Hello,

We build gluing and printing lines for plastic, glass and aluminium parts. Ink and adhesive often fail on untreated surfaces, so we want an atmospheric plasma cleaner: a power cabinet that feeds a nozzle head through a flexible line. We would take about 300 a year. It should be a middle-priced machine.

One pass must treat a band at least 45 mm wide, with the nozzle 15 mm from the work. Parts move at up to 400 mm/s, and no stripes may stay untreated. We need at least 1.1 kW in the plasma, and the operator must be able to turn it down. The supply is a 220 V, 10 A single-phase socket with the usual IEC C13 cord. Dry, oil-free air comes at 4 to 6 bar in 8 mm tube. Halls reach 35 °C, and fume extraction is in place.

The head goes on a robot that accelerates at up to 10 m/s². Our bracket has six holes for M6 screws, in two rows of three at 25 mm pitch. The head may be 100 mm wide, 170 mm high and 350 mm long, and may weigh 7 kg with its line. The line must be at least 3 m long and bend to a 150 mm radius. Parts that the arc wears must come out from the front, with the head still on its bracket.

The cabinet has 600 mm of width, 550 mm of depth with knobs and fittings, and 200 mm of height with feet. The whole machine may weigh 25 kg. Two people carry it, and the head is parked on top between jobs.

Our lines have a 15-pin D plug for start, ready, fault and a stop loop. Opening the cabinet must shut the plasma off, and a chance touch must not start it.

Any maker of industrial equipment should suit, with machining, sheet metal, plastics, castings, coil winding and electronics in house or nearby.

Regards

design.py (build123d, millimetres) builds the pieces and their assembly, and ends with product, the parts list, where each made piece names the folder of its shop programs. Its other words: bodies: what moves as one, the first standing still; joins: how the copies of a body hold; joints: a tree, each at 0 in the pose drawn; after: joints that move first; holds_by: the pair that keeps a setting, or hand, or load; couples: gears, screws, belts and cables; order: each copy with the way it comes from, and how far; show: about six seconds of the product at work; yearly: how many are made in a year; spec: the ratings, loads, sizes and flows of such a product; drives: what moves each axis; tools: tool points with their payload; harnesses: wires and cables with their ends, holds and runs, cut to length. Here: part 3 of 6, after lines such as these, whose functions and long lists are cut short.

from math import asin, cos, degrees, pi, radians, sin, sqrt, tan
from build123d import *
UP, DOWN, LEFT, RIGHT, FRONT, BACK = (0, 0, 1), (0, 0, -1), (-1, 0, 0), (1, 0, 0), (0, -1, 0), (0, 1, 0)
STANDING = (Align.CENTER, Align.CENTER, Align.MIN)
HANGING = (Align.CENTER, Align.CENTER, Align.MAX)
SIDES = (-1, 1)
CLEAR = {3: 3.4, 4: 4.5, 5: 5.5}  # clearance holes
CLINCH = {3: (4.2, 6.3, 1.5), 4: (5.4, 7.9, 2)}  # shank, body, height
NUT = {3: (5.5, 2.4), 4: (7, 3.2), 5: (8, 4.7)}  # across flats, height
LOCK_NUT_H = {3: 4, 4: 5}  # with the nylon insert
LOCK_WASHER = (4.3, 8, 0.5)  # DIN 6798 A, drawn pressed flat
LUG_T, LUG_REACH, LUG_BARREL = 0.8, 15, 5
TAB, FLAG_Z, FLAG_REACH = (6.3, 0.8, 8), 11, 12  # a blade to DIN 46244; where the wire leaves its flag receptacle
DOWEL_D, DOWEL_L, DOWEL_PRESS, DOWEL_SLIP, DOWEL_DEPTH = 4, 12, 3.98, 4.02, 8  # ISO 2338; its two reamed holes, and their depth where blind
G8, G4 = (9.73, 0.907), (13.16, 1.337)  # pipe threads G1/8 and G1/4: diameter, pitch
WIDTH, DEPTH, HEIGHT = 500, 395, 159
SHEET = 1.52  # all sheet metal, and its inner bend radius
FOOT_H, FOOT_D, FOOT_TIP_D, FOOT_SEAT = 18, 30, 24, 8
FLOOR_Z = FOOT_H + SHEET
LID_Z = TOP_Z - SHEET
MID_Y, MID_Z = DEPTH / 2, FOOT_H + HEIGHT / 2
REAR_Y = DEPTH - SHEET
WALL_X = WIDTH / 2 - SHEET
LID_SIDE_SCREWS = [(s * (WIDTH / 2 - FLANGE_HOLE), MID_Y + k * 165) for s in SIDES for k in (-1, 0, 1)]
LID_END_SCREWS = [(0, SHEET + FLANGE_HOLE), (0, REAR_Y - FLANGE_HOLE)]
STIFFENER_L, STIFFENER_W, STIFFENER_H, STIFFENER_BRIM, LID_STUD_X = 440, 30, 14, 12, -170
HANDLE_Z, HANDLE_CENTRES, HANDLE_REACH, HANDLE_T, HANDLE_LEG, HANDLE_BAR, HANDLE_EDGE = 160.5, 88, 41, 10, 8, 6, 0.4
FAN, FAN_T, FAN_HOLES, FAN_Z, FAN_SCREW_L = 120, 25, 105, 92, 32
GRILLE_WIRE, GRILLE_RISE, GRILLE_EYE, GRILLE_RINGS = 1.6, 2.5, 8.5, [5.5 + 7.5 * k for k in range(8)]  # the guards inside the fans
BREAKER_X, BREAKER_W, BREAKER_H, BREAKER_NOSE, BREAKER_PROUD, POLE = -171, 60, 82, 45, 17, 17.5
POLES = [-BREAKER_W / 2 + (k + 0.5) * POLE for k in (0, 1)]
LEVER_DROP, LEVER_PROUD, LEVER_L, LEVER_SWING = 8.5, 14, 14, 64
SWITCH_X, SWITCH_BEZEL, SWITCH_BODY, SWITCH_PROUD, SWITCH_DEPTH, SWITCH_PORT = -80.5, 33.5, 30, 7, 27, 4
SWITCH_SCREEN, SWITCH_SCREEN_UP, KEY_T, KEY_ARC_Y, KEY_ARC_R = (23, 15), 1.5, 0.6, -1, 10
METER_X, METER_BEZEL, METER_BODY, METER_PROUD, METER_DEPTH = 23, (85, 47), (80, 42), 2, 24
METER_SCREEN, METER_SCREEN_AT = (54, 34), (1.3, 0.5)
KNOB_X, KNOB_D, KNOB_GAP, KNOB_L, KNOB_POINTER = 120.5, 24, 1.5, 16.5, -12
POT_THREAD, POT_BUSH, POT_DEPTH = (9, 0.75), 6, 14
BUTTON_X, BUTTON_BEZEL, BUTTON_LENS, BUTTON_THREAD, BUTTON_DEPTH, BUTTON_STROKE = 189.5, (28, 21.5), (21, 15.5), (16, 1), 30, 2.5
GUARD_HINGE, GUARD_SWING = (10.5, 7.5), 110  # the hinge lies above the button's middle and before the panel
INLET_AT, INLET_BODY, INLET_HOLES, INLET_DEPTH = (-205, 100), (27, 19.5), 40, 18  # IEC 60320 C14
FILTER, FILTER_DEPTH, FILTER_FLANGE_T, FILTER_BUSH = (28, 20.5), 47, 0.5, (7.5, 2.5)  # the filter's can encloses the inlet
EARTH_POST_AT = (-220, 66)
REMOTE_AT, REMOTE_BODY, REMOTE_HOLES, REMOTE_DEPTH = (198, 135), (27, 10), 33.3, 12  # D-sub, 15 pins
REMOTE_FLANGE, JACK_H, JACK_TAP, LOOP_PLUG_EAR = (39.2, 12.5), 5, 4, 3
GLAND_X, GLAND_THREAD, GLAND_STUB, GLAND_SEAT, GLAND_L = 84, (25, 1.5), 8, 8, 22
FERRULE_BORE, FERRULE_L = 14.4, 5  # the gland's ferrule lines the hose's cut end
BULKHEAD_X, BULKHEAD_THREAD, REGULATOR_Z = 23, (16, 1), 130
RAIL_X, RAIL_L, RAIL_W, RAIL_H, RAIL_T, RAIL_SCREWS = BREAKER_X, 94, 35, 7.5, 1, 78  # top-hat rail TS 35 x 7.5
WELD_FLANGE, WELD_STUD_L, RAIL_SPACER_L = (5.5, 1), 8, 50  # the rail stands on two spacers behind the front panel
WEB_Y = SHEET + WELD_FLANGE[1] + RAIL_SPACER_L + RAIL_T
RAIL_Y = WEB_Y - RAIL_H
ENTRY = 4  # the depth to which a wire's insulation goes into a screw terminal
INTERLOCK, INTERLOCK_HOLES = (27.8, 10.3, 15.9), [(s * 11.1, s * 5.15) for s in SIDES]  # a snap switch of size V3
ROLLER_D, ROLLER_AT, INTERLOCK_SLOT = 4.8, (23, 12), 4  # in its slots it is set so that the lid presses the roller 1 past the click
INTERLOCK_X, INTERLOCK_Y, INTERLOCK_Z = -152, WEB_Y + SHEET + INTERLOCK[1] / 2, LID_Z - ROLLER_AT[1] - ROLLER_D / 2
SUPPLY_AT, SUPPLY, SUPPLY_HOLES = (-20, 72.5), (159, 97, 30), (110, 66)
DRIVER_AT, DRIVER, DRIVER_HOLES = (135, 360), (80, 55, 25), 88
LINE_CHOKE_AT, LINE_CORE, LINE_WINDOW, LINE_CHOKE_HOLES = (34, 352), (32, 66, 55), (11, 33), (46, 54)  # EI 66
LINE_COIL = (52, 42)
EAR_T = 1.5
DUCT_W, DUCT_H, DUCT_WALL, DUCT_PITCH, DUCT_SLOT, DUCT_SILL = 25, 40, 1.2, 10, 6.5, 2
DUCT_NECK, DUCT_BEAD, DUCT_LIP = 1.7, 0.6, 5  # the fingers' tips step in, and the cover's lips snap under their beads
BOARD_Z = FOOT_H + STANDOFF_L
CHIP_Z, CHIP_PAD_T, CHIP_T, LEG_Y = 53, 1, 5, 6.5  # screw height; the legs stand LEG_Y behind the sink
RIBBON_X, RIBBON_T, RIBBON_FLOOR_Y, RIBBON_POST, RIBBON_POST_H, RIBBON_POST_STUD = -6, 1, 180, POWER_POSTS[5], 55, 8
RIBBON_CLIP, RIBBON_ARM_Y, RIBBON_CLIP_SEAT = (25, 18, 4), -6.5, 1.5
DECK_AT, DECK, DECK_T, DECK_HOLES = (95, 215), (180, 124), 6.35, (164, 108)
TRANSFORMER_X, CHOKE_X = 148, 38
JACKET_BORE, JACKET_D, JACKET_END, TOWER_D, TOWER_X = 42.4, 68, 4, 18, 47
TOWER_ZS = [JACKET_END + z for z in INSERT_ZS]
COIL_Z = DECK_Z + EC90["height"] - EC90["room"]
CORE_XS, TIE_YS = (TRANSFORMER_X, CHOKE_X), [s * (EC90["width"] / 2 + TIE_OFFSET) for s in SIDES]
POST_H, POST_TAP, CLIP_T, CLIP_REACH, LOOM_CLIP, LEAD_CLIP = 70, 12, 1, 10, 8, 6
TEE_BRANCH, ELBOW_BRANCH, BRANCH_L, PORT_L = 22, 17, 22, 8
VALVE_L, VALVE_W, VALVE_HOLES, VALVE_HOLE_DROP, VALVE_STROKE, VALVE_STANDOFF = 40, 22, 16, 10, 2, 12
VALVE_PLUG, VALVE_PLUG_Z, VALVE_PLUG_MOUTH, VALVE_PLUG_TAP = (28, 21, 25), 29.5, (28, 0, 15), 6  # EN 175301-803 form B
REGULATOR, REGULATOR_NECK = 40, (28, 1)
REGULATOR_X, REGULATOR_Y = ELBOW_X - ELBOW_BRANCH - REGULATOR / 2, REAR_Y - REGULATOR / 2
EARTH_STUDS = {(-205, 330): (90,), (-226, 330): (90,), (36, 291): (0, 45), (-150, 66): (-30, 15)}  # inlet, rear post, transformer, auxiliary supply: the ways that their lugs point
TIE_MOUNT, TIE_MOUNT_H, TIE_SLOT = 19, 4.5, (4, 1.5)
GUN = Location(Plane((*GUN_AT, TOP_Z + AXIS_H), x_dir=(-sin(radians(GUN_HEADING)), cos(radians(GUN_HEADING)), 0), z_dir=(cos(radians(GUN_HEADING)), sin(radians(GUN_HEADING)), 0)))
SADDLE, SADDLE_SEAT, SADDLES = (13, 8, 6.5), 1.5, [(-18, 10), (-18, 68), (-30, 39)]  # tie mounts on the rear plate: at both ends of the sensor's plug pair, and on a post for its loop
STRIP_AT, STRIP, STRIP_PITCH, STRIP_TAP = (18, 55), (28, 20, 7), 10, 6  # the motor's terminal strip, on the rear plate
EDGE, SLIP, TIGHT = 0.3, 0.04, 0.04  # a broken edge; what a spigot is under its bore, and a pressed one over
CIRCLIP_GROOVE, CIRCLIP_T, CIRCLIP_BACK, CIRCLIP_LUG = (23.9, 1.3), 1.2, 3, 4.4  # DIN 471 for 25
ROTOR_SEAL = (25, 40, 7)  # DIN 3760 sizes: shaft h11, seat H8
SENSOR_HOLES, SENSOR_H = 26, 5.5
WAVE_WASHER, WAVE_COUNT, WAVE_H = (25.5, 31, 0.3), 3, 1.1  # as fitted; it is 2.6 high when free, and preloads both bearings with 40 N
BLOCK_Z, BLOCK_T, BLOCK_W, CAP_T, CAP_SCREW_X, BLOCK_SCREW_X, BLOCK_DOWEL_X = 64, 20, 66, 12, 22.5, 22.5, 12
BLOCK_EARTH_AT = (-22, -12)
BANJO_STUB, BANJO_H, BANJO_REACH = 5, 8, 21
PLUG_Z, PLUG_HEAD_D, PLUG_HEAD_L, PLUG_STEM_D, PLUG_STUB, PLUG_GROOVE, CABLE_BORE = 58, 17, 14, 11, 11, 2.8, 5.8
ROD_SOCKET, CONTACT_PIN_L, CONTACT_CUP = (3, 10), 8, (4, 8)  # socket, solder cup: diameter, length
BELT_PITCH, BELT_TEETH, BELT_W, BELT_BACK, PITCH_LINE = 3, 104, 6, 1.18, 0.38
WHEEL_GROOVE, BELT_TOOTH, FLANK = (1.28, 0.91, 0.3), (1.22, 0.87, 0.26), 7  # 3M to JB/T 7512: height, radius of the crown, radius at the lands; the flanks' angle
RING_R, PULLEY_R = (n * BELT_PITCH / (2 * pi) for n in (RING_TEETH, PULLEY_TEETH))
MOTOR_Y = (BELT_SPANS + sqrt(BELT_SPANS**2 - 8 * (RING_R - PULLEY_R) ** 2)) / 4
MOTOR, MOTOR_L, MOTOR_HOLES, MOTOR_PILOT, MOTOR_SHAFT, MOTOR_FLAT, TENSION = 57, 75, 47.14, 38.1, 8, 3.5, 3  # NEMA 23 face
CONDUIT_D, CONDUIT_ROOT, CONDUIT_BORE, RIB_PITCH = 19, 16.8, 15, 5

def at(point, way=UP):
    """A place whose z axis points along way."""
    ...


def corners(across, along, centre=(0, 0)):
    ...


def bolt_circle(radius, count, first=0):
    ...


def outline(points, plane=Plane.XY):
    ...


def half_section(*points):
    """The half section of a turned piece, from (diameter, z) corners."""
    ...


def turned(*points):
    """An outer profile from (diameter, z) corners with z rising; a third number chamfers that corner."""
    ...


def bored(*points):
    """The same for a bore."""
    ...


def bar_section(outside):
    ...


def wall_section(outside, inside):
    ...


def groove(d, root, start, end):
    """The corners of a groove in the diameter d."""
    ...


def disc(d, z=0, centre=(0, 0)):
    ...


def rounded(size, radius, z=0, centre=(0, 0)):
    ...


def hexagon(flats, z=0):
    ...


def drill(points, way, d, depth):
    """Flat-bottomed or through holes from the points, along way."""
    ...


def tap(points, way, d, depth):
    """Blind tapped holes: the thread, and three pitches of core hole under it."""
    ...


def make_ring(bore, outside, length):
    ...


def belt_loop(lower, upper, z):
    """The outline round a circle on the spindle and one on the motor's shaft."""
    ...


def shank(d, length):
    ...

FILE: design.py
def make_nut(d, flats, height):
    with BuildPart() as nut:
        extrude(hexagon(flats), height)
        bevel = min(0.06 * flats, height / 4)
        revolve(half_section((d, 0), (0.97 * flats, 0), (1.17 * flats, bevel), (1.17 * flats, height - bevel), (0.97 * flats, height), (d, height)), Axis.Z, mode=Mode.INTERSECT)
    return nut.part


def make_lock_nut(d):
    flats, height = NUT[d]
    with BuildPart() as nut:
        add(make_nut(d, flats, height))
        revolve(half_section((d, height), (0.94 * flats, height), (0.8 * flats, LOCK_NUT_H[d]), (d, LOCK_NUT_H[d])), Axis.Z)
    return nut.part


def make_clinch_nut(d):
    neck, body, height = CLINCH[d]
    with BuildPart() as nut:
        revolve(half_section((d, -0.9), (neck, -0.9), (neck, 0), (body, 0), (body, height), (d, height)), Axis.Z)
    return nut.part


def make_pin(d, length, align=STANDING):
    with BuildPart() as pin:
        Cylinder(d / 2, length, align=align)
    return pin.part


def make_dowel():
    with BuildPart() as dowel:
        Cylinder(DOWEL_D / 2, DOWEL_L, align=STANDING)
        chamfer(dowel.edges().filter_by(GeomType.CIRCLE), 0.4)
    return dowel.part


def make_o_ring(bore, cord):
    with BuildPart() as ring:
        Torus((bore + cord) / 2, cord / 2)
    return ring.part


def make_ring_lug(d):
    """A crimp lug; its barrel points along +x."""
    with BuildPart() as lug:
        Cylinder(d, LUG_T, align=STANDING)
        Box(LUG_REACH - 6, 4, LUG_T, align=(Align.MIN, Align.CENTER, Align.MIN))
        with Locations(at((LUG_REACH, 0, LUG_BARREL / 2 + 0.1), LEFT)):
            Cylinder(LUG_BARREL / 2, 8, align=STANDING)
        Hole(d / 2 + 0.15)
    return lug.part


def make_lock_washer():
    with BuildPart() as washer:
        add(make_ring(*LOCK_WASHER))
        with PolarLocations(LOCK_WASHER[1] / 2, 11):
            Box(2, 0.5, 2 * LOCK_WASHER[2], mode=Mode.SUBTRACT)
    return washer.part


def make_flag_receptacle():
    """It stands on a blade's root and grips its two faces; its barrel points along +x."""
    width, thickness, length = TAB
    with BuildPart() as flag:
        extrude(rounded((9, 4.5), 1), FLAG_Z)
        with Locations(at((FLAG_REACH, 0, FLAG_Z), LEFT)):
            Cylinder(2.75, FLAG_REACH + 5, align=STANDING)
        Box(width, thickness - TIGHT, length, align=STANDING, mode=Mode.SUBTRACT)
    return flag.part


def make_terminal_boot():
    """Pulled over the live tower and its lug; the cable leaves by the spout, along +x."""
    skirt, room, wall = 8, 6, 2.5
    spout = at((0, 0, LUG_BARREL / 2), RIGHT)
    with BuildPart() as boot:
        extrude(disc(TOWER_D + 2 * wall, -skirt), skirt + room + wall)
        fillet(boot.edges().sort_by(Axis.Z)[-1], 1)
        with Locations(spout):
            Cylinder(4.5, 2 * LUG_REACH, align=STANDING)
            Cylinder(CABLE_BORE / 2, 2 * LUG_REACH, align=STANDING, mode=Mode.SUBTRACT)
        extrude(disc(TOWER_D, -skirt), skirt + room, mode=Mode.SUBTRACT)
    return boot.part


def spacer_taps(length):
    return [([(0, 0, 0)], UP, 4, POST_TAP), ([(0, 0, length)], DOWN, 4, POST_TAP)]


def make_spacer(flats, length):
    with BuildPart() as spacer:
        extrude(hexagon(flats), length)
        for holes in spacer_taps(length):
            tap(*holes)
    return spacer.part


def make_weld_stud():
    d, height = WELD_FLANGE
    with BuildPart() as stud:
        revolve(bar_section(turned((d, 0), (d, height), (4, height), (4, WELD_STUD_L, 0.5))), Axis.Z)
    return stud.part


def make_cable_clip(bore):
    """A P-clip; the origin is under its screw, the loop lies toward -x."""
    with BuildPart() as clip:
        with BuildSketch(Plane.XZ):
            with Locations((-CLIP_REACH, 0)):
                Rectangle(CLIP_REACH + 5, 2 * CLIP_T, align=Align.MIN)
            with Locations((-CLIP_REACH, CLIP_T + bore / 2)):
                Circle(bore / 2 + CLIP_T)
                Circle(bore / 2, mode=Mode.SUBTRACT)
        extrude(amount=5, both=True)
        Hole(CLEAR[4] / 2)
    return clip.part


def make_tie_mount():
    """The tie passes under its bridge either way."""
    width, height = TIE_SLOT
    with BuildPart() as mount:
        extrude(rounded((TIE_MOUNT, TIE_MOUNT), 2), height)
        extrude(rounded((10, 10), 1), TIE_MOUNT_H)
        with Locations((0, 0, height)), PolarLocations(0, 2, angular_range=180):
            Box(TIE_MOUNT, width, height, align=STANDING, mode=Mode.SUBTRACT)
    return mount.part


def make_tie_saddle():
    """The tie passes along x, over the sunk head of its screw."""
    length, width, height = SADDLE
    with BuildPart() as saddle:
        extrude(rounded((length, width), 1), height)
        Hole(CLEAR[3] / 2)
        drill([(0, 0, SADDLE_SEAT)], UP, 6.2, height)
        with Locations((0, 0, height - 1)):
            Box(length, *TIE_SLOT, align=HANGING, mode=Mode.SUBTRACT)
    return saddle.part

def make_ribbon_clip():
    length, width, height = RIBBON_CLIP
    with BuildPart() as clip:
        extrude(rounded((length, width), 1), height)
        extrude(rounded((length, 5), 1, height, (0, RIBBON_ARM_Y)), RIBBON_T + 1.5)
        with Locations((0, 0, height)):
            Box(length - 4, width, RIBBON_T, align=STANDING, mode=Mode.SUBTRACT)
        Hole(CLEAR[3] / 2)
        drill([(0, 0, RIBBON_CLIP_SEAT)], UP, 6.2, height)
    return clip.part


def make_nylon_post(height, stud):
    with BuildPart() as post:
        extrude(hexagon(6), height)
        revolve(shank(3, stud), Axis.Z)
        tap([(0, 0, height)], DOWN, 3, POST_TAP)
    return post.part


def make_inner_ring(bore, outside, width):
    land = bore + 0.32 * (outside - bore)
    with BuildPart() as ring:
        revolve(wall_section(turned((land, 0), (land, width)), bored((bore, 0, EDGE), (bore, width, EDGE))), Axis.Z)
    return ring.part


def make_outer_ring(bore, outside, width):
    """With its balls and shields."""
    shield, land = bore + 0.35 * (outside - bore), outside - 0.32 * (outside - bore)
    with BuildPart() as ring:
        revolve(wall_section(turned((outside, 0, EDGE), (outside, width, EDGE)), bored((land, 0), *groove(land, shield, 0.3, width - 0.3), (land, width))), Axis.Z)
    return ring.part


def make_circlip():
    bore, gap = CIRCLIP_GROOVE[0], 1.5
    with BuildPart() as clip:
        with BuildSketch():
            with Locations((0, -CIRCLIP_BACK / 4)):
                Circle(bore / 2 + 0.75 * CIRCLIP_BACK)
            with Locations((0, (bore + CIRCLIP_LUG) / 2 - 0.4)), GridLocations(gap + CIRCLIP_LUG, 0, 2, 1):
                RectangleRounded(CIRCLIP_LUG, CIRCLIP_LUG, 1.5)
                Circle(1, mode=Mode.SUBTRACT)
            Circle(bore / 2, mode=Mode.SUBTRACT)
            Rectangle(gap, bore, align=(Align.CENTER, Align.MIN), mode=Mode.SUBTRACT)
        extrude(amount=CIRCLIP_T)
    return clip.part


def make_contact_pin():
    """It is soldered to the cable's core at the bench, and is thinner than the cable. The origin is on its shoulder."""
    (d, length), lamella = CONTACT_CUP, ROD_SOCKET[0] + TIGHT
    with BuildPart() as pin:
        revolve(bar_section(turned((lamella, -CONTACT_PIN_L, 0.8), (lamella, 0), (d, 0), (d, length))), Axis.Z)
        drill([(0, 0, length)], DOWN, d / 2, length - 2)
    return pin.part


def make_rotor_seal():
    """Its lip faces the barrel and presses on the fixed shaft, so that all the air leaves by the nozzle."""
    shaft, seat, width = ROTOR_SEAL
    back = width - 1.5
    lip = [(shaft + 4, back), (shaft + 1, 1.8), (shaft - 0.5, 2), (shaft + 2.8, back + 0.7), (shaft + 2.8, width)]
    with BuildPart() as seal:
        revolve(wall_section(turned((seat, 0), (seat, width, 0.5)), [(seat - 2, 0), (seat - 2, back), *lip]), Axis.Z)
    return seal.part


def make_wave_washer():
    *rims, thickness = WAVE_WASHER
    heights = [(WAVE_H - thickness) * sin(pi * k / 8) ** 2 for k in range(8 * WAVE_COUNT)]
    waves = [Edge.make_spline([p + (0, 0, z) for p, z in zip(bolt_circle(d / 2, len(heights)), heights)], periodic=True) for d in rims]
    with BuildPart() as washer:
        extrude(Face.make_surface_from_curves(*waves), thickness, UP)
    return washer.part


def make_foot():
    with BuildPart() as foot:
        revolve(half_section((12, 0), (FOOT_TIP_D, 0), (FOOT_D, FOOT_H), (CLEAR[4], FOOT_H), (CLEAR[4], FOOT_H - FOOT_SEAT), (11, FOOT_H - FOOT_SEAT)), Axis.Z)
        fillet(foot.edges().group_by(Axis.Z)[0].sort_by(SortBy.LENGTH)[-1], 1.5)
    return foot.part


def make_gland():
    with BuildPart() as gland:
        revolve(half_section((0, -GLAND_STUB), (GLAND_THREAD[0], -GLAND_STUB), (GLAND_THREAD[0], 17), (28, 17), (28, 19), (23, GLAND_L), (0, GLAND_L)), Axis.Z)
        extrude(hexagon(30), 5)
        extrude(hexagon(30, 8), 9)
        drill([(0, 0, GLAND_SEAT)], UP, CONDUIT_D, GLAND_L)
        extrude(disc(CONDUIT_BORE - 0.1, GLAND_SEAT), FERRULE_L)
        Hole(FERRULE_BORE / 2)
        with Locations((0, 0, -GLAND_STUB)):  # bell mouth
            Cone(10.8, FERRULE_BORE / 2, GLAND_STUB + GLAND_SEAT, align=STANDING, mode=Mode.SUBTRACT)
    return gland.part


# ======== Bought units of the gun

def make_motor_case():
    with BuildPart() as case:
        extrude(rounded((MOTOR, MOTOR), 5), 8)
        revolve(half_section((0, -1.6), (MOTOR_PILOT, -1.6), (MOTOR_PILOT, 0), (MOTOR - 1, 0), (MOTOR - 1, MOTOR_L - 14), (MOTOR - 3, MOTOR_L - 14), (MOTOR - 3, MOTOR_L - 2), (MOTOR - 7, MOTOR_L), (0, MOTOR_L)), Axis.Z)
        drill([(0, 0, -1.6)], UP, MOTOR_SHAFT + 0.1, MOTOR_L - 5)
        drill(corners(MOTOR_HOLES, MOTOR_HOLES), UP, 4, 8)
    return case.part


def make_motor_shaft():
    with BuildPart() as shaft:
        with Locations((0, 0, -20)):
            Cylinder(MOTOR_SHAFT / 2, MOTOR_L + 13, align=STANDING)
        with Locations((0, MOTOR_FLAT, -20)):
            Box(MOTOR_SHAFT, 1, 15, align=(Align.CENTER, Align.MIN, Align.MIN), mode=Mode.SUBTRACT)
    return shaft.part


def belt_tooth():
    """It hangs from the belt's inner face, y = 0, on a strip of the back."""
    (height, crown, blend), flank, land = BELT_TOOTH, radians(FLANK), 0.45 * BELT_PITCH
    x, y = crown * cos(flank), crown - height - crown * sin(flank)
    with BuildSketch() as tooth:
        with BuildLine():
            ThreePointArc((-x, y), (0, -height), (x, y))
            for s in SIDES:
                FilletPolyline((s * x, y), (s * (x - y * tan(flank)), 0), (s * land, 0.05), radius=blend)
            Polyline((land, 0.05), (0, BELT_BACK / 2), (-land, 0.05))
        make_face()
    return tooth.sketch


def tooth_place(run, side):
    """On the belt's inner face, so far along the pitch line from its lowest point, on its +x or -x half."""
    lean = asin((RING_R - PULLEY_R) / MOTOR_Y)
    wrap, span = RING_R * (pi / 2 + lean), MOTOR_Y * cos(lean)
    turn = side * degrees(min(run, wrap) / RING_R + max(run - wrap - span, 0) / PULLEY_R)
    if run < wrap + span:
        return Rot(0, 0, turn) * Location((side * max(run - wrap, 0), PITCH_LINE - RING_R), (0, 0, 180))
    return Location((0, MOTOR_Y), (0, 0, turn)) * Location((0, PITCH_LINE - PULLEY_R), (0, 0, 180))


def make_belt():
    lower, upper, half = RING_R - PITCH_LINE, PULLEY_R - PITCH_LINE, BELT_TEETH // 2
    with BuildPart() as belt:
        with BuildSketch():
            add(belt_loop(lower + BELT_BACK, upper + BELT_BACK, 0))
            add(belt_loop(lower, upper, 0), mode=Mode.SUBTRACT)
            with Locations(*[tooth_place((k + (s > 0)) * BELT_PITCH, s) for s in SIDES for k in range(half)]):
                add(belt_tooth())
        extrude(amount=BELT_W / 2, both=True)
    return belt.part


def make_speed_sensor():
    with BuildPart() as sensor:
        extrude(rounded((SENSOR_HOLES + 8, 12), 3), EAR_T)
        extrude(rounded((16, 12), 1), SENSOR_H)
        drill([(s * SENSOR_HOLES / 2, 0) for s in SIDES], UP, CLEAR[3], EAR_T)
    return sensor.part


STRIP_POLES = [k * STRIP_PITCH for k in (-1, 0, 1)]


def make_terminal_strip():
    length, width, height = STRIP
    towers = [(x, s * 4.5, 2 * height) for x in STRIP_POLES for s in SIDES]
    with BuildPart() as strip:
        extrude(rounded((length, width), 1), height)
        with Locations(*towers):
            Cylinder(3.25, height, align=HANGING)
        drill(towers, DOWN, 4.5, 4)
        with Locations(*[(x, y, z - 4) for x, y, z in towers]):  # the clamping screws' slots
            Box(4, 0.8, 1, align=HANGING, mode=Mode.SUBTRACT)
        for s in SIDES:
            drill([(x, s * width / 2, height / 2) for x in STRIP_POLES], (0, -s, 0), 4, ENTRY)
        drill([(s * STRIP_PITCH / 2, 0) for s in SIDES], UP, CLEAR[3], height)
    return strip.part


# ======== Panel devices: z = 0 is the panel's outer face, z points out

def rail_foot(width):
    """Cuts the groove and hooks by which a device sits on the top-hat rail."""
    hook = [(RAIL_W / 2, -RAIL_Y), (RAIL_W / 2, -RAIL_Y - RAIL_T), (RAIL_W / 2 - 0.6, -RAIL_Y - RAIL_T), (RAIL_W / 2 + 0.6, -RAIL_Y - 4)]
    extrude(outline(hook + [(-y, z) for y, z in hook[::-1]], Plane.YZ), width / 2, both=True, mode=Mode.SUBTRACT)
    with Locations(*[(0, s * (RAIL_W / 2 + 1.6), -RAIL_Y - 4) for s in SIDES]):  # slits that let the hooks spring
        with GridLocations(0, 2.6, 1, 2):
            with Locations((0, 0, 4)):
                Box(width, 0.8, 14, align=STANDING, mode=Mode.SUBTRACT)
    with Locations(*[(0, s * (RAIL_W / 2 + 2.9), -RAIL_Y) for s in SIDES]):
        Box(width, 0.8, 4, align=HANGING, mode=Mode.SUBTRACT)


TEST_BUTTON_AT, RESET_BUTTON_AT = (22.5, 14), (10.5, 14)
BREAKER_ENTRY = 25  # behind the panel


def make_breaker():
    with BuildPart() as breaker:
        with Locations((0, 0, BREAKER_PROUD)):
            Box(BREAKER_W, BREAKER_NOSE, BREAKER_PROUD + 2, align=HANGING)
        fillet(breaker.edges().group_by(Axis.Z)[-1], 1)
        with Locations((0, 0, -2)):
            Box(BREAKER_W, BREAKER_H, RAIL_Y + 2, align=HANGING)
        with Locations(*[at((x, -LEVER_DROP, LEVER_PROUD - 4), RIGHT) for x in POLES]):
            Cylinder(10, 14)
        with Locations(*[at((x, -LEVER_DROP, LEVER_PROUD), RIGHT) for x in POLES]):
            Cylinder(7.2, 9, mode=Mode.SUBTRACT)
        with Locations(*[(x + POLE / 2, 0, BREAKER_PROUD) for x in POLES]):  # seams between the modules
            Box(0.4, BREAKER_NOSE, 1, mode=Mode.SUBTRACT)
        with Locations((-BREAKER_W / 2, 16, 1)):  # coupling window for an auxiliary contact, and a rivet
            Box(3, 7.5, 9, align=STANDING, mode=Mode.SUBTRACT)
        drill([(-BREAKER_W / 2, -LEVER_DROP, LEVER_PROUD)], RIGHT, 3, 1)
        drill([(x, s * 32, -2) for x in POLES for s in SIDES], DOWN, 7, 6)  # terminal screws and entries
        for s in SIDES:
            drill([(x, s * BREAKER_H / 2, -BREAKER_ENTRY) for x in POLES], (0, -s, 0), 7, ENTRY)
        rail_foot(BREAKER_W)
    return breaker.part


def make_breaker_lever():
    """Both toggles and their tie bar; the origin is on the pivot."""
    with BuildPart() as lever:
        with Locations(*[at((x, 0, 0), RIGHT) for x in POLES]):
            Cylinder(7, 8.6)
        with Locations(*[(x, 0) for x in POLES]):
            Box(8.6, 4.5, LEVER_L, align=STANDING)
        with BuildSketch(Plane.YZ.offset(sum(POLES) / 2)):
            with Locations((0, LEVER_L)):
                RectangleRounded(6.5, 6, 2.2)
        extrude(amount=13.2, both=True)
    return lever.part


def make_key(size, radius, height):
    """A push key or a display's pane."""
    with BuildPart() as key:
        extrude(rounded(size, radius), height)
    return key.part


def make_pressure_switch():
    with BuildPart() as switch:
        extrude(rounded((SWITCH_BEZEL, SWITCH_BEZEL), 3), SWITCH_PROUD)
        chamfer(switch.edges().group_by(Axis.Z)[-1], 0.8)
        extrude(rounded((SWITCH_BODY, SWITCH_BODY), 1), -SWITCH_DEPTH)
        extrude(rounded(SWITCH_SCREEN, 0.5, SWITCH_PROUD, (0, SWITCH_SCREEN_UP)), -1.5, mode=Mode.SUBTRACT)
        drill([(0, SWITCH_PORT, -SWITCH_DEPTH)], UP, 5, 6)
    return switch.part


def make_mode_key():
    with BuildPart() as key:
        extrude(rounded((24, 4.5), 1, centre=(0, -10)), KEY_T)
        with Locations((0, KEY_ARC_Y)):
            Cylinder(KEY_ARC_R, KEY_T, align=STANDING, mode=Mode.INTERSECT)
    return key.part


def make_step_key():
    with BuildPart() as key:
        extrude(rounded((10, 4.5), 1.5, centre=(7, -10.8)), KEY_T / 2, both=True)
        with Locations((0, KEY_ARC_Y)):
            Hole(KEY_ARC_R + 1)
    return key.part


def make_switch_clip():
    with BuildPart() as clip:
        extrude(rounded((SWITCH_BODY + 3, SWITCH_BODY + 3), 2), 12)
        extrude(rounded((SWITCH_BODY + 8, SWITCH_BODY + 8), 2), 1.5)
        extrude(rounded((SWITCH_BODY, SWITCH_BODY), 1), 12, mode=Mode.SUBTRACT)
    return clip.part


METER_BLOCK, METER_PITCH = (24, 12, 9), 7.5  # the screw terminals on its back


def make_power_meter():
    x = METER_BODY[0] / 2
    with BuildPart() as meter:
        extrude(rounded(METER_BEZEL, 1.5), METER_PROUD)
        chamfer(meter.edges().group_by(Axis.Z)[-1], 0.8)
        extrude(rounded(METER_BODY, 1), -METER_DEPTH)
        extrude(rounded(METER_SCREEN, 0.5, METER_PROUD, METER_SCREEN_AT), -1.3, mode=Mode.SUBTRACT)
        with Locations((35.3, 0.4, METER_PROUD - 1)):  # sunk setting key
            add(make_ring(2.6, 4.4, 1), mode=Mode.SUBTRACT)
        with Locations((0, 0, -METER_DEPTH)):
            Box(*METER_BLOCK, align=HANGING)
        drill([(k * METER_PITCH, 0, -METER_DEPTH - METER_BLOCK[2]) for k in (-1, 0, 1)], UP, 4, ENTRY)
        drill([(k * METER_PITCH, METER_BLOCK[1] / 2, -METER_DEPTH - METER_BLOCK[2] / 2) for k in (-1, 0, 1)], FRONT, 4.5, 2)
        for s in SIDES:  # snap tabs
            extrude(outline([(s * x, -SHEET), (s * (x + 0.8), -SHEET), (s * x, -7)], Plane.XZ), 5, both=True)
            with Locations((s * (x - 2), 0, -1)):
                Box(1.6, 12, 16, align=HANGING, mode=Mode.SUBTRACT)
            with Locations((s * (x - 0.6), 0, -1)):
                Box(1.2, 12, 0.4, align=HANGING, mode=Mode.SUBTRACT)
                with GridLocations(0, 11, 1, 2):
                    Box(1.2, 1, 16, align=HANGING, mode=Mode.SUBTRACT)
    return meter.part


# Solder lugs
SOLDER_LUG = (2.8, 0.5, 6)
POT_LUGS, BUTTON_LUGS = [(5 * k, -15) for k in (1, 0, -1)], corners(6, 6)  # clockwise end, wiper, other end; contact and lamp


def make_potentiometer():
    with BuildPart() as pot:
        revolve(half_section((0, -POT_DEPTH), (24, -POT_DEPTH), (24, -SHEET), (POT_THREAD[0], -SHEET), (POT_THREAD[0], POT_BUSH), (6.1, POT_BUSH), (6.1, -8), (0, -8)), Axis.Z)
        with Locations((0, -13, -POT_DEPTH)):
            Box(16, 8, 4, align=STANDING)
        with Locations(*[(*p, -POT_DEPTH) for p in POT_LUGS]):
            Box(*SOLDER_LUG, align=HANGING)
    return pot.part


KNOB_CAP_T, KNOB_SCREW_Z, POT_SHAFT_END = 2, 8.5, 14


def make_knob():
    with BuildPart() as knob:
        with BuildSketch():
            Circle(KNOB_D / 2)
            with PolarLocations(KNOB_D / 2 + 0.2, 36):
                Circle(0.6, mode=Mode.SUBTRACT)
        extrude(amount=KNOB_L - KNOB_CAP_T)
        drill([(0, 0, 0)], UP, 17, POT_BUSH - 1)
        drill([(0, 0, 0)], UP, 6, POT_SHAFT_END - KNOB_GAP)
        drill([(0, 0, KNOB_SCREW_Z)], LEFT, 3, KNOB_D)
    return knob.part


def make_knob_cap():
    with BuildPart() as cap:
        Cylinder(KNOB_D / 2, KNOB_CAP_T, align=STANDING)
        chamfer(cap.edges().group_by(Axis.Z)[-1], 1)
        extrude(outline([(7, -1.6), (10.5, 0), (7, 1.6)], Plane.XY.offset(KNOB_CAP_T)), 0.3, DOWN, mode=Mode.SUBTRACT)  # pointer
    return cap.part


BUTTON_PROUD, LENS_T = 5.5, 5


def make_start_switch():
    with BuildPart() as switch:
        extrude(rounded(BUTTON_BEZEL, 0.8), BUTTON_PROUD)
        extrude(rounded([v + 0.4 for v in BUTTON_LENS], 1, 1), BUTTON_PROUD, mode=Mode.SUBTRACT)
        revolve(half_section((0, 0), (BUTTON_THREAD[0], 0), (BUTTON_THREAD[0], -12), (14.5, -12), (14.5, -BUTTON_DEPTH), (0, -BUTTON_DEPTH)), Axis.Z)
        with Locations(*[(*p, -BUTTON_DEPTH) for p in BUTTON_LUGS]):
            Box(*SOLDER_LUG, align=HANGING)
        with Locations(*[(s * 10.2, GUARD_HINGE[0], BUTTON_PROUD - 2) for s in SIDES]):  # the guard's hinge
            Box(2, 3, 5.5, align=STANDING)
        with Locations(at((0, *GUARD_HINGE), RIGHT)):
            Cylinder(0.6, 20)
    return switch.part


def make_start_button():
    with BuildPart() as lens:
        extrude(rounded(BUTTON_LENS, 1), LENS_T)
        fillet(lens.edges().group_by(Axis.Z)[-1], 0.6)
    return lens.part


def make_button_guard():
    """A clear flap against starting by accident."""
    with BuildPart() as guard:
        extrude(rounded(BUTTON_BEZEL, 0.8, BUTTON_PROUD), 5)
        extrude(rounded([v - 2.4 for v in BUTTON_BEZEL], 0.5, BUTTON_PROUD), 3.8, mode=Mode.SUBTRACT)
        with Locations((0, GUARD_HINGE[0], 0)):
            Box(BUTTON_BEZEL[0], 4.6, 12, align=STANDING, mode=Mode.SUBTRACT)
        with Locations((0, GUARD_HINGE[0] - 1.2, GUARD_HINGE[1] + 1)):
            Box(18, 2.4, 2, align=STANDING)
        with Locations(at((0, *GUARD_HINGE), RIGHT)):
            Cylinder(1.8, 18)
            Cylinder(0.7, 18, mode=Mode.SUBTRACT)
    return guard.part


INLET_PINS, INLET_PIN_LS = [(-7, -2), (7, -2), (0, 2)], (12, 12, 15)  # IEC 60320 C14: line, neutral, and the earth that meets first
INLET_FLANGE, INLET_FLANGE_T, INLET_WELL, INLET_EARS = (INLET_HOLES + 10, 23), 3, 17, [(s * INLET_HOLES / 2, 0) for s in SIDES]


def make_mains_inlet():
    # z = 0 is the face of the filter's flange
    with BuildPart() as inlet:
        extrude(rounded(INLET_FLANGE, 5), INLET_FLANGE_T)
        extrude(rounded(INLET_BODY, 1), -INLET_DEPTH)
        extrude(outline([(-12.2, -8.2), (12.2, -8.2), (12.2, 3.5), (7.5, 8.2), (-7.5, 8.2), (-12.2, 3.5)], Plane.XY.offset(INLET_FLANGE_T)), INLET_WELL, DOWN, mode=Mode.SUBTRACT)
        for pin, length in zip(INLET_PINS, INLET_PIN_LS):
            with Locations((*pin, INLET_FLANGE_T - INLET_WELL)):
                Box(2, 4, length, align=STANDING)
        drill(INLET_EARS, UP, CLEAR[3], INLET_FLANGE_T)
    return inlet.part


def make_mains_filter():
    """One unit with the inlet, so that no wire of the supply's side lies in the cabinet. Its flange bears on a masked patch of the panel."""
    with BuildPart() as can:
        extrude(rounded(INLET_FLANGE, 5), FILTER_FLANGE_T)
        extrude(rounded(FILTER, 1.5), -FILTER_DEPTH)
        extrude(rounded(INLET_BODY, 1, FILTER_FLANGE_T), -INLET_DEPTH, mode=Mode.SUBTRACT)
        drill(INLET_EARS, UP, CLEAR[3], FILTER_FLANGE_T)
    return can.part


def make_filter_tab():
    with BuildPart() as tab:
        Box(*TAB, align=STANDING)
    return tab.part


REMOTE_PINS = [((k - 7) * 1.37, -1.42 if k % 2 else 1.42) for k in range(15)]  # IEC 60807-3: pitch 2.74, rows 2.84 apart
REMOTE_EARS, REMOTE_CUP = [(s * REMOTE_HOLES / 2, 0) for s in SIDES], (1.6, 3)


def d_shell(margin=0):
    with BuildSketch() as shell:
        Trapezoid(25.5 + 2 * margin, 7.9 + 2 * margin, 80, rotation=180)
        fillet(shell.vertices(), 2 + margin)
    return shell.sketch


def make_remote_socket():
    with BuildPart() as socket:
        extrude(rounded(REMOTE_FLANGE, 1.5), -5)
        extrude(rounded(REMOTE_BODY, 2), SHEET - REMOTE_DEPTH)
        extrude(d_shell(), 7)
        with Locations(*[(*p, SHEET - REMOTE_DEPTH) for p in REMOTE_PINS]):
            Cylinder(REMOTE_CUP[0] / 2, REMOTE_CUP[1], align=HANGING)
        drill([(*p, 7) for p in REMOTE_PINS], DOWN, 1.1, 5)
        drill(REMOTE_EARS, DOWN, 3, 5)
    return socket.part


def make_loop_plug():
    # it closes the stop loop while no line is connected
    with BuildPart() as plug:
        extrude(outline([(-13, 0), (13, 0), (13, 18), (7, 34), (-7, 34), (-13, 18)], Plane.XZ), 7.5, both=True)
        chamfer(plug.edges().filter_by_position(Axis.Z, 1, 34).filter_by(Axis.Y, reverse=True), 1)
        extrude(rounded(REMOTE_FLANGE, 1.5), LOOP_PLUG_EAR)
        extrude(d_shell(0.7), 0.5 - JACK_H)
        extrude(Pos(0, 0, 1) * d_shell(0.2), -1 - JACK_H, mode=Mode.SUBTRACT)
        with Locations(*[(*p, 1) for p in REMOTE_PINS]):
            Cylinder(0.5, 5, align=HANGING)
        drill(REMOTE_EARS, UP, CLEAR[3], LOOP_PLUG_EAR)
    return plug.part


# ======== Bought units in the cabinet

FAN_HUB, FAN_FLANGE_T, FAN_BLADES = 42, 4, 7
BLADE_SECTIONS = [(18, 20, 48, 0), (38, 32, 30, 3), (58, 42, 22, 10)]  # radius, chord, pitch angle, sweep


def make_fan_frame():
    """The air leaves along +z, past the struts."""
    with BuildPart() as frame:
        for z in (0, FAN_T - FAN_FLANGE_T):
            extrude(rounded((FAN, FAN), 6, z), FAN_FLANGE_T)
        with BuildSketch():
            Circle(FAN / 2 - 0.5)
            for turn in (45, -45):
                SlotCenterToCenter(FAN_HOLES * sqrt(2), 8, rotation=turn)
        extrude(amount=FAN_T)
        Hole(FAN / 2 - 2)
        with BuildSketch(Plane.XY.offset(FAN_T)):
            Circle(FAN_HUB / 2)
            Rectangle(FAN - 2, 5)
            Rectangle(5, FAN - 2)
        extrude(amount=-3)
        with Locations((0, 0, FAN_T)):
            Cylinder(5, 18, align=HANGING)
        drill(corners(FAN_HOLES, FAN_HOLES), UP, CLEAR[4], FAN_T)
    return frame.part


def make_fan_rotor():
    """Turning counter-clockwise about z, it blows along +z."""
    with BuildPart() as blade:
        for radius, chord, pitch, sweep in BLADE_SECTIONS:
            with BuildSketch(Plane.YZ.offset(radius)), Locations((sweep, 9.2)):
                Rectangle(chord, 1.2, rotation=-pitch)
        loft()
        Cylinder(FAN / 2 - 3.5, FAN_T, align=STANDING, mode=Mode.INTERSECT)
    with BuildPart() as rotor:
        Cylinder(FAN_HUB / 2, 18.5, align=STANDING)
        with PolarLocations(0, FAN_BLADES):
            add(blade.part)
        drill([(0, 0, 3.9)], UP, 10.1, 15)
    return rotor.part


def make_fan_guard():
    """Wire rings welded to four cranked legs. The fans run as long as the breaker is on, with the lid off too."""
    wire_r, eye_r, rim = GRILLE_WIRE / 2, FAN_HOLES / sqrt(2), GRILLE_RINGS[-1]
    with BuildPart() as leg:
        with BuildLine(Plane.XZ) as way:
            FilletPolyline((GRILLE_RINGS[0] - 1.2, wire_r + GRILLE_RISE), (rim + 3, wire_r + GRILLE_RISE), (rim + 7, wire_r), (eye_r - 3, wire_r), radius=3)
        with BuildSketch(Plane(way.line @ 0, x_dir=DOWN, z_dir=RIGHT)):
            Circle(wire_r - 0.05)
        sweep()
    with BuildPart() as guard:
        with Locations(*corners(FAN_HOLES, FAN_HOLES)):
            add(make_ring(CLEAR[4], GRILLE_EYE, GRILLE_WIRE))
        with PolarLocations(0, 4, start_angle=45):
            add(leg.part)
        with Locations((0, 0, GRILLE_RISE + 2.5 * wire_r)):
            for radius in GRILLE_RINGS:
                Torus(radius, wire_r)
    return guard.part


def make_rail():
    """z = 0 is the face of its brims."""
    half = [(RAIL_W / 2, 0), (12.5, 0), (12.5, RAIL_T - RAIL_H), (0, RAIL_T - RAIL_H), (0, -RAIL_H), (13.5, -RAIL_H), (13.5, -RAIL_T), (RAIL_W / 2, -RAIL_T)]
    with BuildPart() as rail:
        extrude(outline(half, Plane.YZ), RAIL_L / 2, both=True)
        mirror(about=Plane.XZ)
        drill([(s * RAIL_SCREWS / 2, 0) for s in SIDES], DOWN, CLEAR[4], RAIL_H)
    return rail.part


def make_lid_interlock():
    (_, width, height), (x, z) = INTERLOCK, ROLLER_AT
    with BuildPart() as switch:
        Box(*INTERLOCK)
        fillet(switch.edges().filter_by(Axis.Y), 2)
        extrude(outline([(-9, height / 2 - 1), (-9, height / 2 + 1.5), (x, z - 1), (x, z - 1.5), (-8.5, height / 2 + 1), (-8.5, height / 2 - 1)], Plane.XZ), 2, both=True)
        with Locations(at((x, 0, z), BACK)):
            Cylinder(ROLLER_D / 2, ROLLER_D)
        drill([(across, -width / 2, up) for across, up in INTERLOCK_HOLES], BACK, 3.1, width)
    return switch.part


LINE_COIL_Z = EAR_T + LINE_CORE[2] / 2


def make_line_choke_core():
    """Welded laminations on a foot plate. The choke spreads the link's charging pulses, so that 1,400 W in the link take 8.9 A from the mains."""
    stack, width, height = LINE_CORE
    with BuildPart() as core:
        extrude(rounded((LINE_CHOKE_HOLES[0] + 10, width), 3), EAR_T)
        with BuildSketch(Plane.YZ), Locations((0, LINE_COIL_Z)):
            Rectangle(width, height)
            with GridLocations(width / 2, 0, 2, 1):
                Rectangle(*LINE_WINDOW, mode=Mode.SUBTRACT)
        extrude(amount=stack / 2, both=True)
        drill(corners(*LINE_CHOKE_HOLES), UP, CLEAR[4], EAR_T)
    return core.part


def make_line_choke_coil():
    half = LINE_WINDOW[1] / 2
    with BuildPart() as coil:
        extrude(rounded(LINE_COIL, 10), half)
        extrude(rounded([v + 1.6 for v in LINE_COIL], 2, half), -1.2)
        mirror(about=Plane.XY)
        Box(LINE_CORE[0], 2 * LINE_WINDOW[0], LINE_WINDOW[1], mode=Mode.SUBTRACT)
    return coil.part


SUPPLY_TERMINALS = {"line": -36.5, "neutral": -27, "earth": -17.5, "earthed -": -8, "driver -": 1.5, "control -": 11, "driver +": 20.5, "control +": 30}  # y along its left end
SUPPLY_TERMINAL_Z = 12
SUPPLY_COVER_X = 6.9 - SUPPLY[0] / 2


def make_supply():
    length, width, height = SUPPLY
    with BuildPart() as supply:
        Box(*SUPPLY, align=STANDING)
        with Locations((-length / 2, 0, 18)):
            Box(28, width, height, align=STANDING, mode=Mode.SUBTRACT)
        drill([(7 - length / 2, y, 18) for y in SUPPLY_TERMINALS.values()], DOWN, 7, 2)
        drill([(-length / 2, y, SUPPLY_TERMINAL_Z) for y in SUPPLY_TERMINALS.values()], RIGHT, 5, ENTRY)
        with Locations((7, 0, height)):
            with GridLocations(8, 42, 15, 2):
                Box(3, 34, 2, mode=Mode.SUBTRACT)
        drill(corners(*SUPPLY_HOLES), UP, 3, 6)
        with Locations(*[(SUPPLY_COVER_X, s * SUPPLY[1] / 2, 13) for s in SIDES]):  # slots for the terminal cover's beads
            Box(8.2, 1.6, 2, mode=Mode.SUBTRACT)
    return supply.part


def make_supply_cover():
    """It snaps over the terminals' screws once they are wired; the beads on its legs catch in the supply's sides."""
    side, leg = SUPPLY[1] / 2, [(1.3, 18), (1.3, 12.1), (0.1, 12.1), (-0.6, 12.8), (-0.6, 13.9), (0.1, 13.9), (0.1, 18)]
    with BuildPart() as cover:
        extrude(rounded((13.5, SUPPLY[1] + 2.6), 1, 18, (SUPPLY_COVER_X, 0)), 2)
        for s in SIDES:
            extrude(outline([(s * (side + out), z) for out, z in leg], Plane.YZ.offset(SUPPLY_COVER_X)), 4, both=True)
    return cover.part


DRIVER_SOCKETS = {"motor": (-14, 4, 5.08), "run": (9, 2, 3.81), "supply": (28, 2, 5.08)}  # for pluggable terminals, in its top: x, poles, pitch
DRIVER_SOCKET_Y, DRIVER_SOCKET_W, DRIVER_SOCKET_DEPTH = -17.5, 8.6, 8


def make_motor_driver():
    with BuildPart() as driver:
        Box(*DRIVER, align=STANDING)
        extrude(rounded((DRIVER_HOLES + 10, DRIVER[1]), 3), EAR_T)
        with Locations((0, 8, DRIVER[2])):
            with GridLocations(6, 0, 11, 1):
                Box(3, 30, 6, mode=Mode.SUBTRACT)
        for x, poles, pitch in DRIVER_SOCKETS.values():
            with Locations((x, DRIVER_SOCKET_Y, DRIVER[2])):
                Box(poles * pitch + 0.4, DRIVER_SOCKET_W, DRIVER_SOCKET_DEPTH, align=HANGING, mode=Mode.SUBTRACT)
        drill([(s * DRIVER_HOLES / 2, 0) for s in SIDES], UP, CLEAR[4], EAR_T)
    return driver.part


def make_duct(length, windows=()):
    """Its slots are open at the top. At each window (x, side) two fingers are broken out, for the ribbon."""
    side, top = DUCT_W / 2, DUCT_H - DUCT_WALL
    neck, shoulder = side - DUCT_NECK, DUCT_H - DUCT_LIP
    outer = [(0, 0), (side, 0), (side, shoulder - 1.5), (neck, shoulder - 0.5), (neck, top - 3 * DUCT_BEAD), (neck + DUCT_BEAD, top - 2 * DUCT_BEAD), (neck, top)]
    inner = [(neck - DUCT_WALL, top), (neck - DUCT_WALL, shoulder - 1.2), (side - DUCT_WALL, shoulder - 2.2), (side - DUCT_WALL, DUCT_WALL), (0, DUCT_WALL)]
    with BuildPart() as duct:
        extrude(outline(outer + inner, Plane.YZ), length / 2, both=True)
        mirror(about=Plane.XZ)
        with Locations((0, 0, DUCT_SILL)), GridLocations(DUCT_PITCH, 0, length // DUCT_PITCH, 1):
            Box(DUCT_SLOT, DUCT_W, DUCT_H, align=STANDING, mode=Mode.SUBTRACT)
        for x, s in windows:
            with Locations((x, s * side, DUCT_SILL)):
                Box(2 * DUCT_PITCH, side, DUCT_H, align=STANDING, mode=Mode.SUBTRACT)
    return duct.part


def make_duct_cover(length):
    side, top = DUCT_W / 2, DUCT_H - DUCT_WALL
    barb, edge = side - DUCT_NECK + 0.1, DUCT_H - DUCT_LIP
    lip = [(barb + DUCT_BEAD, edge), (barb, top - 3 * DUCT_BEAD - 0.1), (barb + DUCT_BEAD, top - 2 * DUCT_BEAD - 0.1), (barb + DUCT_BEAD, top)]
    with BuildPart() as cover:
        extrude(outline([(0, DUCT_H), (side, DUCT_H), (side, edge), *lip, (0, top)], Plane.YZ), length / 2, both=True)
        mirror(about=Plane.XZ)
    return cover.part


def make_power_chip(width, legs, back):
    """A power package standing against the heat sink; the origin is on its screw, in the sink's face."""
    foot, mid = BOARD_Z - 1.5 - CHIP_Z, back + 2.4
    path = [(mid, -15), (mid, -17), (LEG_Y, -20), (LEG_Y, foot)]
    with BuildPart() as chip:
        with Locations((0, back, 6)):
            Box(width, CHIP_T, 21, align=(Align.CENTER, Align.MIN, Align.MAX))
        for x in legs:
            extrude(outline([(y - 0.3, z) for y, z in path] + [(y + 0.3, z) for y, z in path[::-1]], Plane.YZ.offset(x)), 0.6, both=True)
        drill([(0, back, 0)], BACK, 3.5, CHIP_T)
    return chip.part


def make_insulating_pad():
    with BuildPart() as pad:
        with Locations((0, 0, 9)):
            Box(22, CHIP_PAD_T, 27, align=(Align.CENTER, Align.MIN, Align.MAX))
        drill([(0, 0, 0)], BACK, 3.5, CHIP_PAD_T)
    return pad.part


THERMOSTAT_H = 14


def make_thermostat():
    with BuildPart() as thermostat:
        revolve(shank(4, 6), Axis.Z)
        extrude(hexagon(17), 4)
        Cylinder(7.5, THERMOSTAT_H, align=STANDING)
    return thermostat.part


def make_core_half(width, height, depth, post, window, room, ground_back=0):
    with BuildPart() as core:
        Box(depth, width, height, align=STANDING)
        drill([(0, 0, height)], DOWN, window, room)
        Cylinder(post / 2 - 0.1, height - ground_back, align=STANDING)
    return core.part


# ======== Air fittings

def tube_socket(point, way, tube, bore, depth):
    """A push-in collet whose mouth is at point and faces way, and the passage behind it."""
    with Locations(at(point, way)):
        Cylinder(tube / 2 + 2.5, 1.2, align=HANGING)
        Cylinder(tube / 2 + 1.2, 3, align=HANGING)
    with Locations(at(Vector(point) - Vector(way) * 3, way)):
        Cylinder(tube / 2 + 3, depth - 3, align=HANGING)
    drill([point], -Vector(way), tube, 2)
    drill([point], -Vector(way), bore, depth)


def make_elbow(tube):
    """G1/4 toward -z, collet toward +y."""
    with BuildPart() as elbow:
        Cylinder(G4[0] / 2, PORT_L, align=HANGING)
        extrude(hexagon(17), 5)
        Cylinder(tube / 2 + 2.6, ELBOW_BRANCH, align=STANDING)
        with Locations((0, 0, ELBOW_BRANCH)):
            Box(tube + 6.4, tube + 6.4, tube + 6.4)
        tube_socket((0, BRANCH_L, ELBOW_BRANCH), BACK, tube, tube - 2, BRANCH_L)
        drill([(0, 0, -PORT_L)], UP, tube - 1.5, PORT_L + ELBOW_BRANCH + tube / 2)
    return elbow.part

def make_banjo(tube):
    """Its hollow bolt's G1/8 toward -z, collet toward +y. It lies low, so that the tube reaches the conduit in wide bends."""
    top = 2 * BANJO_H
    with BuildPart() as banjo:
        revolve(bar_section(turned((G8[0], -BANJO_STUB, 0.5), (G8[0], 0), (13, 0), (13, 1), (14, 1, EDGE), (14, top - 1, EDGE), (13, top - 1), (13, top))), Axis.Z)
        extrude(hexagon(14, top), 4)
        tube_socket((0, BANJO_REACH, BANJO_H), BACK, tube, tube - 2, BANJO_REACH)
        drill([(0, 0, -BANJO_STUB)], UP, 5, BANJO_STUB + BANJO_H + tube / 2)
    return banjo.part


TEE_L, PILOT_FITTING_L, BULKHEAD_IN, BULKHEAD_OUT, BULKHEAD_STUB = 40, 16, DEPTH - REGULATOR_Y, 14, 9


def make_tee():
    """G1/4 toward -z, the gun's 6 tube toward +y, the pressure switch's 4 tube toward +z."""
    with BuildPart() as tee:
        Cylinder(G4[0] / 2, PORT_L, align=HANGING)
        extrude(hexagon(17), 6)
        Cylinder(6.5, TEE_BRANCH + 7, align=STANDING)
        tube_socket((0, BRANCH_L, TEE_BRANCH), BACK, 6, 4, BRANCH_L)
        tube_socket((0, 0, TEE_L), UP, 4, 2.5, 14)
        drill([(0, 0, -PORT_L)], UP, 6, PORT_L + TEE_BRANCH + 5)
    return tee.part


def make_pilot_fitting():
    with BuildPart() as fitting:
        Cylinder(2.5, 4, align=HANGING)
        extrude(hexagon(11), 5)
        tube_socket((0, 0, PILOT_FITTING_L), UP, 4, 2.5, PILOT_FITTING_L - 5)
        Hole(1.25)
    return fitting.part


def make_air_inlet():
    """A bulkhead elbow; z = 0 is the panel's outer face, and the inner collet points along -x."""
    with BuildPart() as inlet:
        extrude(disc(BULKHEAD_THREAD[0], -SHEET), SHEET + BULKHEAD_STUB)
        extrude(hexagon(19, -SHEET), -5)
        Cylinder(6.6, BULKHEAD_IN, align=HANGING)
        with Locations((0, 0, -BULKHEAD_IN)):
            Box(14.4, 14.4, 14.4)
        tube_socket((0, 0, BULKHEAD_OUT), UP, 8, 6, BULKHEAD_OUT)
        tube_socket((-BRANCH_L, 0, -BULKHEAD_IN), LEFT, 8, 6, BRANCH_L)
        drill([(0, 0, BULKHEAD_OUT)], DOWN, 8, 18)
        drill([(0, 0, 0)], DOWN, 6.5, BULKHEAD_IN + 4)
    return inlet.part


def make_regulator_fitting():
    with BuildPart() as fitting:
        Cylinder(G4[0] / 2, PORT_L, align=HANGING)
        extrude(hexagon(17), 6)
        tube_socket((0, 0, BRANCH_L), UP, 8, 6, BRANCH_L)
        Hole(3)
    return fitting.part


def make_regulator():
    """Its knob stands outside the rear panel. It is set with the lid shut and the air flowing, by the display in the front."""
    half = REGULATOR / 2
    with BuildPart() as regulator:
        extrude(rounded((REGULATOR, REGULATOR), 6), half, both=True)
        Cylinder(REGULATOR_NECK[0] / 2, half + 11, align=STANDING)
        Cylinder(8, half + 26, align=STANDING)
        for s in SIDES:
            drill([(s * half, 0, 0)], (-s, 0, 0), G4[0], PORT_L + 2)
        drill([(-half, 0, 0)], RIGHT, 6, REGULATOR)
    return regulator.part


def make_regulator_knob():
    with BuildPart() as knob:
        Cylinder(13, 22, align=STANDING)
        chamfer(knob.edges().group_by(Axis.Z)[-1], 1.5)
        with PolarLocations(14, 12):
            Hole(2)
        drill([(0, 0, 0)], UP, 16.2, 14.1)
    return knob.part


VALVE_SEAT, PLUNGER_L, VALVE_TOP = 4, 30, 48
VALVE_PLUG_HOLES = [(0, -VALVE_W / 2, VALVE_PLUG_Z)]


def make_valve_body():
    """Direct acting and normally shut: air comes from +x under the seat."""
    with BuildPart() as valve:
        Box(VALVE_L, VALVE_W, 30)
        extrude(rounded((28, VALVE_W), 3, 15), 29)
        Cylinder(7, VALVE_TOP, align=STANDING)
        for s in SIDES:
            drill([(s * VALVE_L / 2, 0, 0)], (-s, 0, 0), G4[0], PORT_L + 2)
        drill([(-2, 0, -2)], RIGHT, 4, 14)
        drill([(0, 0, -2)], UP, 3, VALVE_SEAT + 2)
        drill([(0, 0, VALVE_SEAT)], UP, 14, 6)
        drill([(-5, 0, VALVE_SEAT + 0.3)], LEFT, 4, 7)
        drill([(0, 0, VALVE_SEAT)], UP, 8.2, PLUNGER_L + VALVE_STROKE)
        drill([(s * VALVE_HOLES / 2, -VALVE_W / 2, -VALVE_HOLE_DROP) for s in SIDES], BACK, CLEAR[4], VALVE_W)
        drill(VALVE_PLUG_HOLES, BACK, 3, VALVE_PLUG_TAP)
    return valve.part


def make_valve_plug():
    """Its gland points along +x."""
    with BuildPart() as plug:
        extrude(rounded(VALVE_PLUG[:2], 2.5), VALVE_PLUG[2])
        chamfer(plug.edges().group_by(Axis.Z)[-1], 1)
        with BuildSketch(Plane(VALVE_PLUG_MOUTH, z_dir=LEFT)):
            RegularPolygon(7, 6)
        extrude(amount=5)
        with Locations(at(VALVE_PLUG_MOUTH, LEFT)):
            Cylinder(5.5, VALVE_PLUG_MOUTH[0], align=STANDING)
        Hole(CLEAR[3] / 2)
    return plug.part


# ======== Places of what is repeated

WALLS = [Location(Plane((s * WALL_X, MID_Y, FAN_Z), x_dir=BACK, z_dir=(-s, 0, 0))) for s in SIDES]
FANS = [Location(Plane((x, MID_Y, FAN_Z), x_dir=BACK, z_dir=RIGHT)) for x in (-WALL_X, WALL_X - FAN_T)]  # in at the left, out at the right
HANDLES = [Location((s * WIDTH / 2, MID_Y, HANDLE_Z), (0, 0, -s * 90)) for s in SIDES]
LID_NUTS = [at((x, y, LID_Z - SHEET), DOWN) for x, y in LID_SIDE_SCREWS + LID_END_SCREWS]
INLET_SCREWS = [(INLET_AT[0] + s * INLET_HOLES / 2, INLET_AT[1]) for s in SIDES]
REMOTE_SCREWS = [(REMOTE_AT[0] + s * REMOTE_HOLES / 2, REMOTE_AT[1]) for s in SIDES]
INTERLOCK_SEATS = [at((INTERLOCK_X + x, WEB_Y, INTERLOCK_Z + z), FRONT) for x, z in INTERLOCK_HOLES]
TIES = [(x, DECK_AT[1] + y) for x in CORE_XS for y in TIE_YS]
TOWERS = [Location(Plane((TRANSFORMER_X - TOWER_X, DECK_AT[1], COIL_Z + z), x_dir=BACK, z_dir=LEFT)) for z in TOWER_ZS]
FLOOR_LUGS = [Location((*stud, FLOOR_Z + k * LUG_T), (0, 0, turn)) for stud, turns in EARTH_STUDS.items() for k, turn in enumerate(turns)]
POST_LUGS = [Location((EARTH_POST_AT[0], REAR_Y - k * LUG_T, EARTH_POST_AT[1]), (90, 0, turn)) for k, turn in enumerate((-90, 120))]
LID_LUG = Location((LID_STUD_X, MID_Y, LID_Z - STIFFENER_H - SHEET), (180, 0, -90))
BLOCK_LUG = GUN * Location((*BLOCK_EARTH_AT, BLOCK_Z + BLOCK_T), (0, 0, 100))
STUD_SEATS = [Location((*stud, FLOOR_Z + len(turns) * LUG_T)) for stud, turns in EARTH_STUDS.items()] + [LID_LUG * Pos(0, 0, LUG_T)]
